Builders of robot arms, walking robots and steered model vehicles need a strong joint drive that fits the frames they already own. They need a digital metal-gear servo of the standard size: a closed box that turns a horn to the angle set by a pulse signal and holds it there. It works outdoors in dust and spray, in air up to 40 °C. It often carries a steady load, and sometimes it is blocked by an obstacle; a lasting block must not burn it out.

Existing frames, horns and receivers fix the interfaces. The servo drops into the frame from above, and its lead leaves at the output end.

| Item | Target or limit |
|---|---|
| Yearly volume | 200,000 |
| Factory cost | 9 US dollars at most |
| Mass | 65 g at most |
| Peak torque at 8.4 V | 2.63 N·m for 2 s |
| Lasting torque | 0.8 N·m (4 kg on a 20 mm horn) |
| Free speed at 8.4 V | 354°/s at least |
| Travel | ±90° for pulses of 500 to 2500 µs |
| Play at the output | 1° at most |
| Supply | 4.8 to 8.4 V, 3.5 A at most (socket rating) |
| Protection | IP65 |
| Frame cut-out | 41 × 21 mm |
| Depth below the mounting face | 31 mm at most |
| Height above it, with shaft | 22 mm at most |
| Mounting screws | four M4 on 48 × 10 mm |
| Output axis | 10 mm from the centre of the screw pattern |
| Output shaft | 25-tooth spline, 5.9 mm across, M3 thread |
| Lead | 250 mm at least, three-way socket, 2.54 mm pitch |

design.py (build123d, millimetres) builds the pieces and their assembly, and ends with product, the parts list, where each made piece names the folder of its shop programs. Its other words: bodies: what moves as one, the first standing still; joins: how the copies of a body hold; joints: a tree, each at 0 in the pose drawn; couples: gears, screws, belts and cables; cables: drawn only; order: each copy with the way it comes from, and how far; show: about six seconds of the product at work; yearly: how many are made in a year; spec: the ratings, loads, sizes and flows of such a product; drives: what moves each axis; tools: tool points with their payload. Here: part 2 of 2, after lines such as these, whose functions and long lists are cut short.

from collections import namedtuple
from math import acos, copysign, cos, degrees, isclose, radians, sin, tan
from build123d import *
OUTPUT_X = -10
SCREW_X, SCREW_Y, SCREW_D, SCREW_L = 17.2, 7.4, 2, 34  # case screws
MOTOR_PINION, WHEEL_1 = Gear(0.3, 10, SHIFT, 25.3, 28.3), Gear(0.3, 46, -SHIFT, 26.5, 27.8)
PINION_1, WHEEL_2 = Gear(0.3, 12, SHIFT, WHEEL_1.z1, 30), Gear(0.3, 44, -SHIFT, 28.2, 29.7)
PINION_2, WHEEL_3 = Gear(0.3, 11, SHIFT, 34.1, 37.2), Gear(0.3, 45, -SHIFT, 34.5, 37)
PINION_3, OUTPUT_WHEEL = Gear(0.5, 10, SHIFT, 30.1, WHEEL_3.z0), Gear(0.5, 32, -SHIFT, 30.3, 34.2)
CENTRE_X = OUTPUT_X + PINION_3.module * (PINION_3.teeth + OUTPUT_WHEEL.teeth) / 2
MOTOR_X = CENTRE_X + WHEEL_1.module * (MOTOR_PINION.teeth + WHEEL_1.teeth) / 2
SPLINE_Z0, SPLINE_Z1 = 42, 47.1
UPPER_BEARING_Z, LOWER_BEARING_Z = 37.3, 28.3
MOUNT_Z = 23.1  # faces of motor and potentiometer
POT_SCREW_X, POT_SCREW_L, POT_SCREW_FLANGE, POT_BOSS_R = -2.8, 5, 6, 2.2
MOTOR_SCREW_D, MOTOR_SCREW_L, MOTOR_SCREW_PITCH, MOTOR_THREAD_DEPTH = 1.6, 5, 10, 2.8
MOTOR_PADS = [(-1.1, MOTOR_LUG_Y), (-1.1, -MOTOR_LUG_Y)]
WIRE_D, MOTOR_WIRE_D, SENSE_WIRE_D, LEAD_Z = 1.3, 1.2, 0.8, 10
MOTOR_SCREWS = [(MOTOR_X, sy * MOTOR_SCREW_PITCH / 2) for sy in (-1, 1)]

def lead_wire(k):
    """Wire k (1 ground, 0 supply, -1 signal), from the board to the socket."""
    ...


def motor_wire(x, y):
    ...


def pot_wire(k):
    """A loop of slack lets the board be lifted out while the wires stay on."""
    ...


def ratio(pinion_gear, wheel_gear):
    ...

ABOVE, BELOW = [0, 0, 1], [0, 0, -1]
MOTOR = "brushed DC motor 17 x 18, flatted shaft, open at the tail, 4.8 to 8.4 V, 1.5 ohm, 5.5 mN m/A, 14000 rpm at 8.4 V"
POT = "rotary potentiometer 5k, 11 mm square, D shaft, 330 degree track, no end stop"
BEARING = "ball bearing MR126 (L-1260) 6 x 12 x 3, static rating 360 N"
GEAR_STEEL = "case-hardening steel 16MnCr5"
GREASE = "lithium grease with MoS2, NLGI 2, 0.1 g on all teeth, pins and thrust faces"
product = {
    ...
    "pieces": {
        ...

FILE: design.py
        "Bottom cover": {"folder": "bottom_cover", "material": "PBT-GF30", "finish": "#2b2c2e plastic"},
        "Gear deck": {"folder": "gear_deck", "material": "PBT-GF30", "finish": "black plastic"},
        "Label": {"folder": "label", "material": "PET", "finish": "#f4623a plastic"},
        "Case gasket": {"folder": "case_gasket", "material": "silicone", "finish": "orange rubber"},
        "Strain relief": {"folder": "strain_relief", "material": "rubber NBR", "finish": "black rubber"},
        "Control board": {"folder": "control_board", "material": "FR4", "finish": "green plastic"},
        "Motor pinion": {"folder": "motor_pinion", "material": "brass C360", "finish": "brass"},
        "First gear": {"folder": "first_gear", "material": GEAR_STEEL, "finish": "steel"},
        "Second gear": {"folder": "second_gear", "material": GEAR_STEEL, "finish": "steel"},
        "Third gear": {"folder": "third_gear", "material": GEAR_STEEL, "finish": "steel"},
        "Output gear": {"folder": "output_gear", "material": GEAR_STEEL, "finish": "steel"},
        "Coupler": {"folder": "coupler", "material": "acetal (POM)", "finish": "white plastic"},
        "Pin bush": {"folder": "pin_bush", "material": "brass C360", "finish": "brass"},
        "Motor": {"bought": MOTOR, "material": "steel", "finish": "zinc steel", "grams": 15,
                  "threads": [{"male": False, "d": MOTOR_SCREW_D, "pitch": 0.35, "from": [0, y, 0], "to": [0, y, -MOTOR_THREAD_DEPTH]} for _, y in MOTOR_SCREWS]},
        "Motor rotor": {"bought": MOTOR, "material": "steel", "finish": "copper", "grams": 7},
        "Potentiometer": {"bought": POT, "material": "PBT-GF30", "finish": "black plastic", "grams": 1.1},
        "Potentiometer shaft": {"bought": POT, "material": "acetal (POM)", "finish": "black plastic", "grams": 0.2},
        "Bearing inner ring": {"bought": BEARING, "material": "bearing steel 100Cr6", "finish": "steel", "grams": 0.35},
        "Bearing outer ring": {"bought": BEARING, "material": "bearing steel 100Cr6", "finish": "steel", "grams": 0.9},
        "Centre pin": {"bought": "hardened and ground dowel pin 2 m6 x 15", "material": "bearing steel 100Cr6", "finish": "steel", "grams": 0.37},
        "End pin": {"bought": "hardened and ground dowel pin 1.5 m6 x 10", "material": "bearing steel 100Cr6", "finish": "steel", "grams": 0.14},
        "Shaft seal": {"bought": "ORING 5.8x1", "material": "rubber NBR", "finish": "black rubber"},
        "Screw seal": {"bought": "ORING 1.9x0.5", "material": "rubber NBR", "finish": "black rubber"},
        "Case screw": {"bought": "TAPPING 2x34", "finish": "#303032 zinc steel"},
        "Motor screw": {"bought": "ISO7045 M1.6x5"},
        "Potentiometer screw": {"bought": "washer-head screw for plastics 2 x 5, cross recess", "material": "steel", "finish": "zinc steel", "grams": 0.3,
                                "threads": [{"male": True, "d": SCREW_D, "pitch": -0.6, "from": [0, 0, 0], "to": [0, 0, -POT_SCREW_L]}]},
        "Socket": {"bought": "servo socket, 3-way, 2.54 mm pitch, JR type, 3.5 A", "material": "PA6", "finish": "black plastic", "grams": 0.5},
    },
    "bodies": {
        "case": ["Band-1"],
        "output": ["Output gear-1", "Coupler-1", "Potentiometer shaft-1", "Bearing outer ring-1", "Bearing inner ring-2"],
        "gear 3": ["Third gear-1"],
        "gear 2": ["Second gear-1"],
        "gear 1": ["First gear-1"],
        "rotor": ["Motor rotor-1", "Motor pinion-1"],
    },
    "joins": [
        ["Motor pinion-1", "Motor rotor-1", "press"],
        ["Motor-1", "Band-1", "glue"],  # 0.1 of heat-conducting silicone (1 W/m K) between the can and its seat
        ["Coupler-1", "Output gear-1", "press"],
        ["Coupler-1", "Potentiometer shaft-1", "press"],
        ["Gear deck-1", "Pin bush-1", "overmould"],
        ["Top cover-1", "Pin bush-2", "overmould"],
        ["Centre pin-1", "Pin bush-1", "press"],
        ["End pin-1", "Gear deck-1", "press"],
        ["Bearing outer ring-1", "Output gear-1", "press"],
        ["Bearing outer ring-2", "Top cover-1", "press"],
        ["Label-1", "Top cover-1", "glue"],
    ],
    "joints": [
        {"name": "output", "type": "hinge", "on": "case", "moves": "output", "at": [OUTPUT_X, 0, UPPER_BEARING_Z], "axis": ABOVE, "range": [-90, 90]},
        {"name": "gear 3", "type": "hinge", "on": "case", "moves": "gear 3", "at": [CENTRE_X, 0, WHEEL_3.z0], "axis": ABOVE},
        {"name": "gear 2", "type": "hinge", "on": "case", "moves": "gear 2", "at": [MOTOR_X, 0, PINION_2.z0], "axis": ABOVE},
        {"name": "gear 1", "type": "hinge", "on": "case", "moves": "gear 1", "at": [CENTRE_X, 0, WHEEL_1.z1], "axis": ABOVE},
        {"name": "rotor", "type": "hinge", "on": "case", "moves": "rotor", "at": [MOTOR_X, 0, MOUNT_Z], "axis": ABOVE},
    ],
    "couples": [
        {"follows": "gear 3", "drive": "output", "ratio": ratio(PINION_3, OUTPUT_WHEEL), "between": ["Third gear-1", "Output gear-1"]},
        {"follows": "gear 2", "drive": "gear 3", "ratio": ratio(PINION_2, WHEEL_3), "between": ["Second gear-1", "Third gear-1"]},
        {"follows": "gear 1", "drive": "gear 2", "ratio": ratio(PINION_1, WHEEL_2), "between": ["First gear-1", "Second gear-1"]},
        {"follows": "rotor", "drive": "gear 1", "ratio": ratio(MOTOR_PINION, WHEEL_1), "between": ["Motor pinion-1", "First gear-1"]},
    ],
    # The greased train is about 74% efficient. The output stalls at 2.4 N m on 4.8 V (3 A) and 2.7 N m on 8.4 V (3.3 A), and runs free at 35 to 63 rpm.
    # The rated torque takes 1.15 A: 2 W in the winding, which the band sheds at about 35 K over the air.
    # At stall the last mesh puts 255 N on the lower bearing; with a 20 mm horn pulling the worst way, 345 N on the lower and 320 N on the upper.
    "drives": [{"joint": "output", "by": ["Motor-1", "Motor rotor-1"], "rated": 0.8, "peak": 2.63, "speed": 354, "brake": False}],
    # The rated torque lifts 4 kg on a 20 mm horn.
    "tools": [{"on": "Output gear-1", "at": [OUTPUT_X, 0, SPLINE_Z1], "payload_kg": 4}],
    # Supply: 4.8 to 8.4 V, 3.3 A at most, from the 3.5 A socket by the red and brown wires (0.2 mm2) to J1; it feeds the H-bridge and its gate driver U3.
    # Logic: 3.3 V, 10 mA, from the regulator U2; it feeds the controller U1 and the potentiometer.
    # Command: pulses of 500 to 2500 us by the orange wire to J1 and U1.
    # Motor: H-bridge Q1 to Q4, by two wires from J2. U1 reads the shunt R2 and chops the current at 3.3 A both ways, also on reversing.
    # Stall: U1 allows the peak for 2 s and then holds 1.15 A until the load eases. It lets go while its own temperature sensor reads over 85 C.
    # Potentiometer: U1's converter, by three wires from RV1. In the gap of its track, opposite mid travel, R4 pulls the wiper to 0 V, and U1 creeps back.
    # There is no brake and no stop button: the servo is stopped by cutting its supply.
    "cables": [
        *[{"d": WIRE_D, "finish": f"{colour} plastic", "through": lead_wire(k)} for k, colour in ((1, "#5a3a2e"), (0, "red"), (-1, "orange"))],
        *[{"d": MOTOR_WIRE_D, "finish": f"{colour} plastic", "through": motor_wire(*pad)} for pad, colour in zip(MOTOR_PADS, ("red", "black"))],
        *[{"d": SENSE_WIRE_D, "finish": f"{colour} plastic", "through": pot_wire(k)} for k, colour in ((1, "black"), (0, "yellow"), (-1, "red"))],
    ],
    "order": [
        # The shaft's tail stands on an anvil while the pinion is pressed on, so the motor's bearings and brush cap carry none of the force
        {"group": "motor", "steps": [{"put": ["Motor-1", "Motor rotor-1"]}, {"put": ["Motor pinion-1"], "from": ABOVE, "travel": 6}]},
        {"group": "output", "steps": [
            {"put": ["Output gear-1"]},
            {"put": ["Coupler-1"], "from": BELOW, "travel": 8},
            {"put": ["Bearing outer ring-1", "Bearing inner ring-1"], "from": BELOW, "travel": 6}]},
        {"group": "cover", "steps": [
            {"put": ["Pin bush-2"]},
            {"put": ["Top cover-1"], "from": ABOVE, "travel": 12},  # it is moulded round its bush
            {"put": ["Shaft seal-1"], "from": BELOW, "travel": 16},
            {"put": ["Bearing outer ring-2", "Bearing inner ring-2"], "from": BELOW, "travel": 14}]},  # it shuts the seal in
        {"group": "sole", "steps": [{"put": ["Bottom cover-1"]}, {"put": ["Case gasket-2"], "from": ABOVE, "travel": 5}]},
        *[{"group": f"screw {n}", "steps": [{"put": [f"Case screw-{n}"]}, {"put": [f"Screw seal-{n}"], "from": ABOVE, "travel": 36}]} for n in range(1, 5)],
        {"put": ["Pin bush-1"]},
        {"put": ["Gear deck-1"], "from": BELOW, "travel": 10},  # it is moulded round its bush
        {"put": ["Centre pin-1", "End pin-1"], "from": ABOVE, "travel": 18},
        # Motor and potentiometer come with their coloured wires soldered on; the sensor's flat faces its lugs
        {"put": ["@motor"], "from": BELOW, "travel": 15},
        {"put": ["Motor screw-1", "Motor screw-2"], "from": ABOVE, "travel": 20},  # their threads carry a locking patch
        {"put": ["Potentiometer-1", "Potentiometer shaft-1"], "from": BELOW, "travel": 35},
        {"put": ["Potentiometer screw-1"], "from": BELOW, "travel": 22},
        {"put": ["Band-1"], "from": BELOW, "travel": 28},
        {"put": ["Case gasket-1"], "from": ABOVE, "travel": 14},  # stretched round the deck
        {"put": ["First gear-1"], "from": ABOVE, "travel": 15},
        {"put": ["Second gear-1"], "from": ABOVE, "travel": 14},
        {"put": ["@output"], "from": ABOVE, "travel": 14},  # its dot toward the sensor's flat
        {"put": ["Third gear-1"], "from": ABOVE, "travel": 20, "grease": GREASE},
        {"put": ["@cover"], "from": ABOVE, "travel": 22},
        {"put": ["Strain relief-1"], "from": BELOW, "travel": 12},  # it comes threaded on the lead
        {"put": ["Control board-1"], "from": BELOW, "travel": 10},  # its wires are soldered into their marked holes before it is laid in
        {"put": ["@sole"], "from": BELOW, "travel": 12},
        *[{"put": [f"@screw {n}"], "from": BELOW, "travel": 36} for n in (1, 4, 2, 3)],
        {"put": ["Label-1"], "from": ABOVE, "travel": 8},
        {"put": ["Socket-1"], "from": ABOVE, "travel": 10},  # it comes crimped on the lead
    ],
    "show": [
        {"move": {"output": 90}, "seconds": 1},
        {"move": {"output": -90}, "seconds": 1.6},
        {"move": {"output": -30}, "seconds": 0.8},
        {"move": {"output": 30}, "seconds": 0.8},
        {"move": {"output": 90}, "seconds": 0.8},
        {"move": {"output": 0}, "seconds": 1},
    ],
    "spec": {"grams": 65, "volts": 8.4, "ip": 65, "loads": [{"joint": "output", "newton_metres": 2.63}]},
}
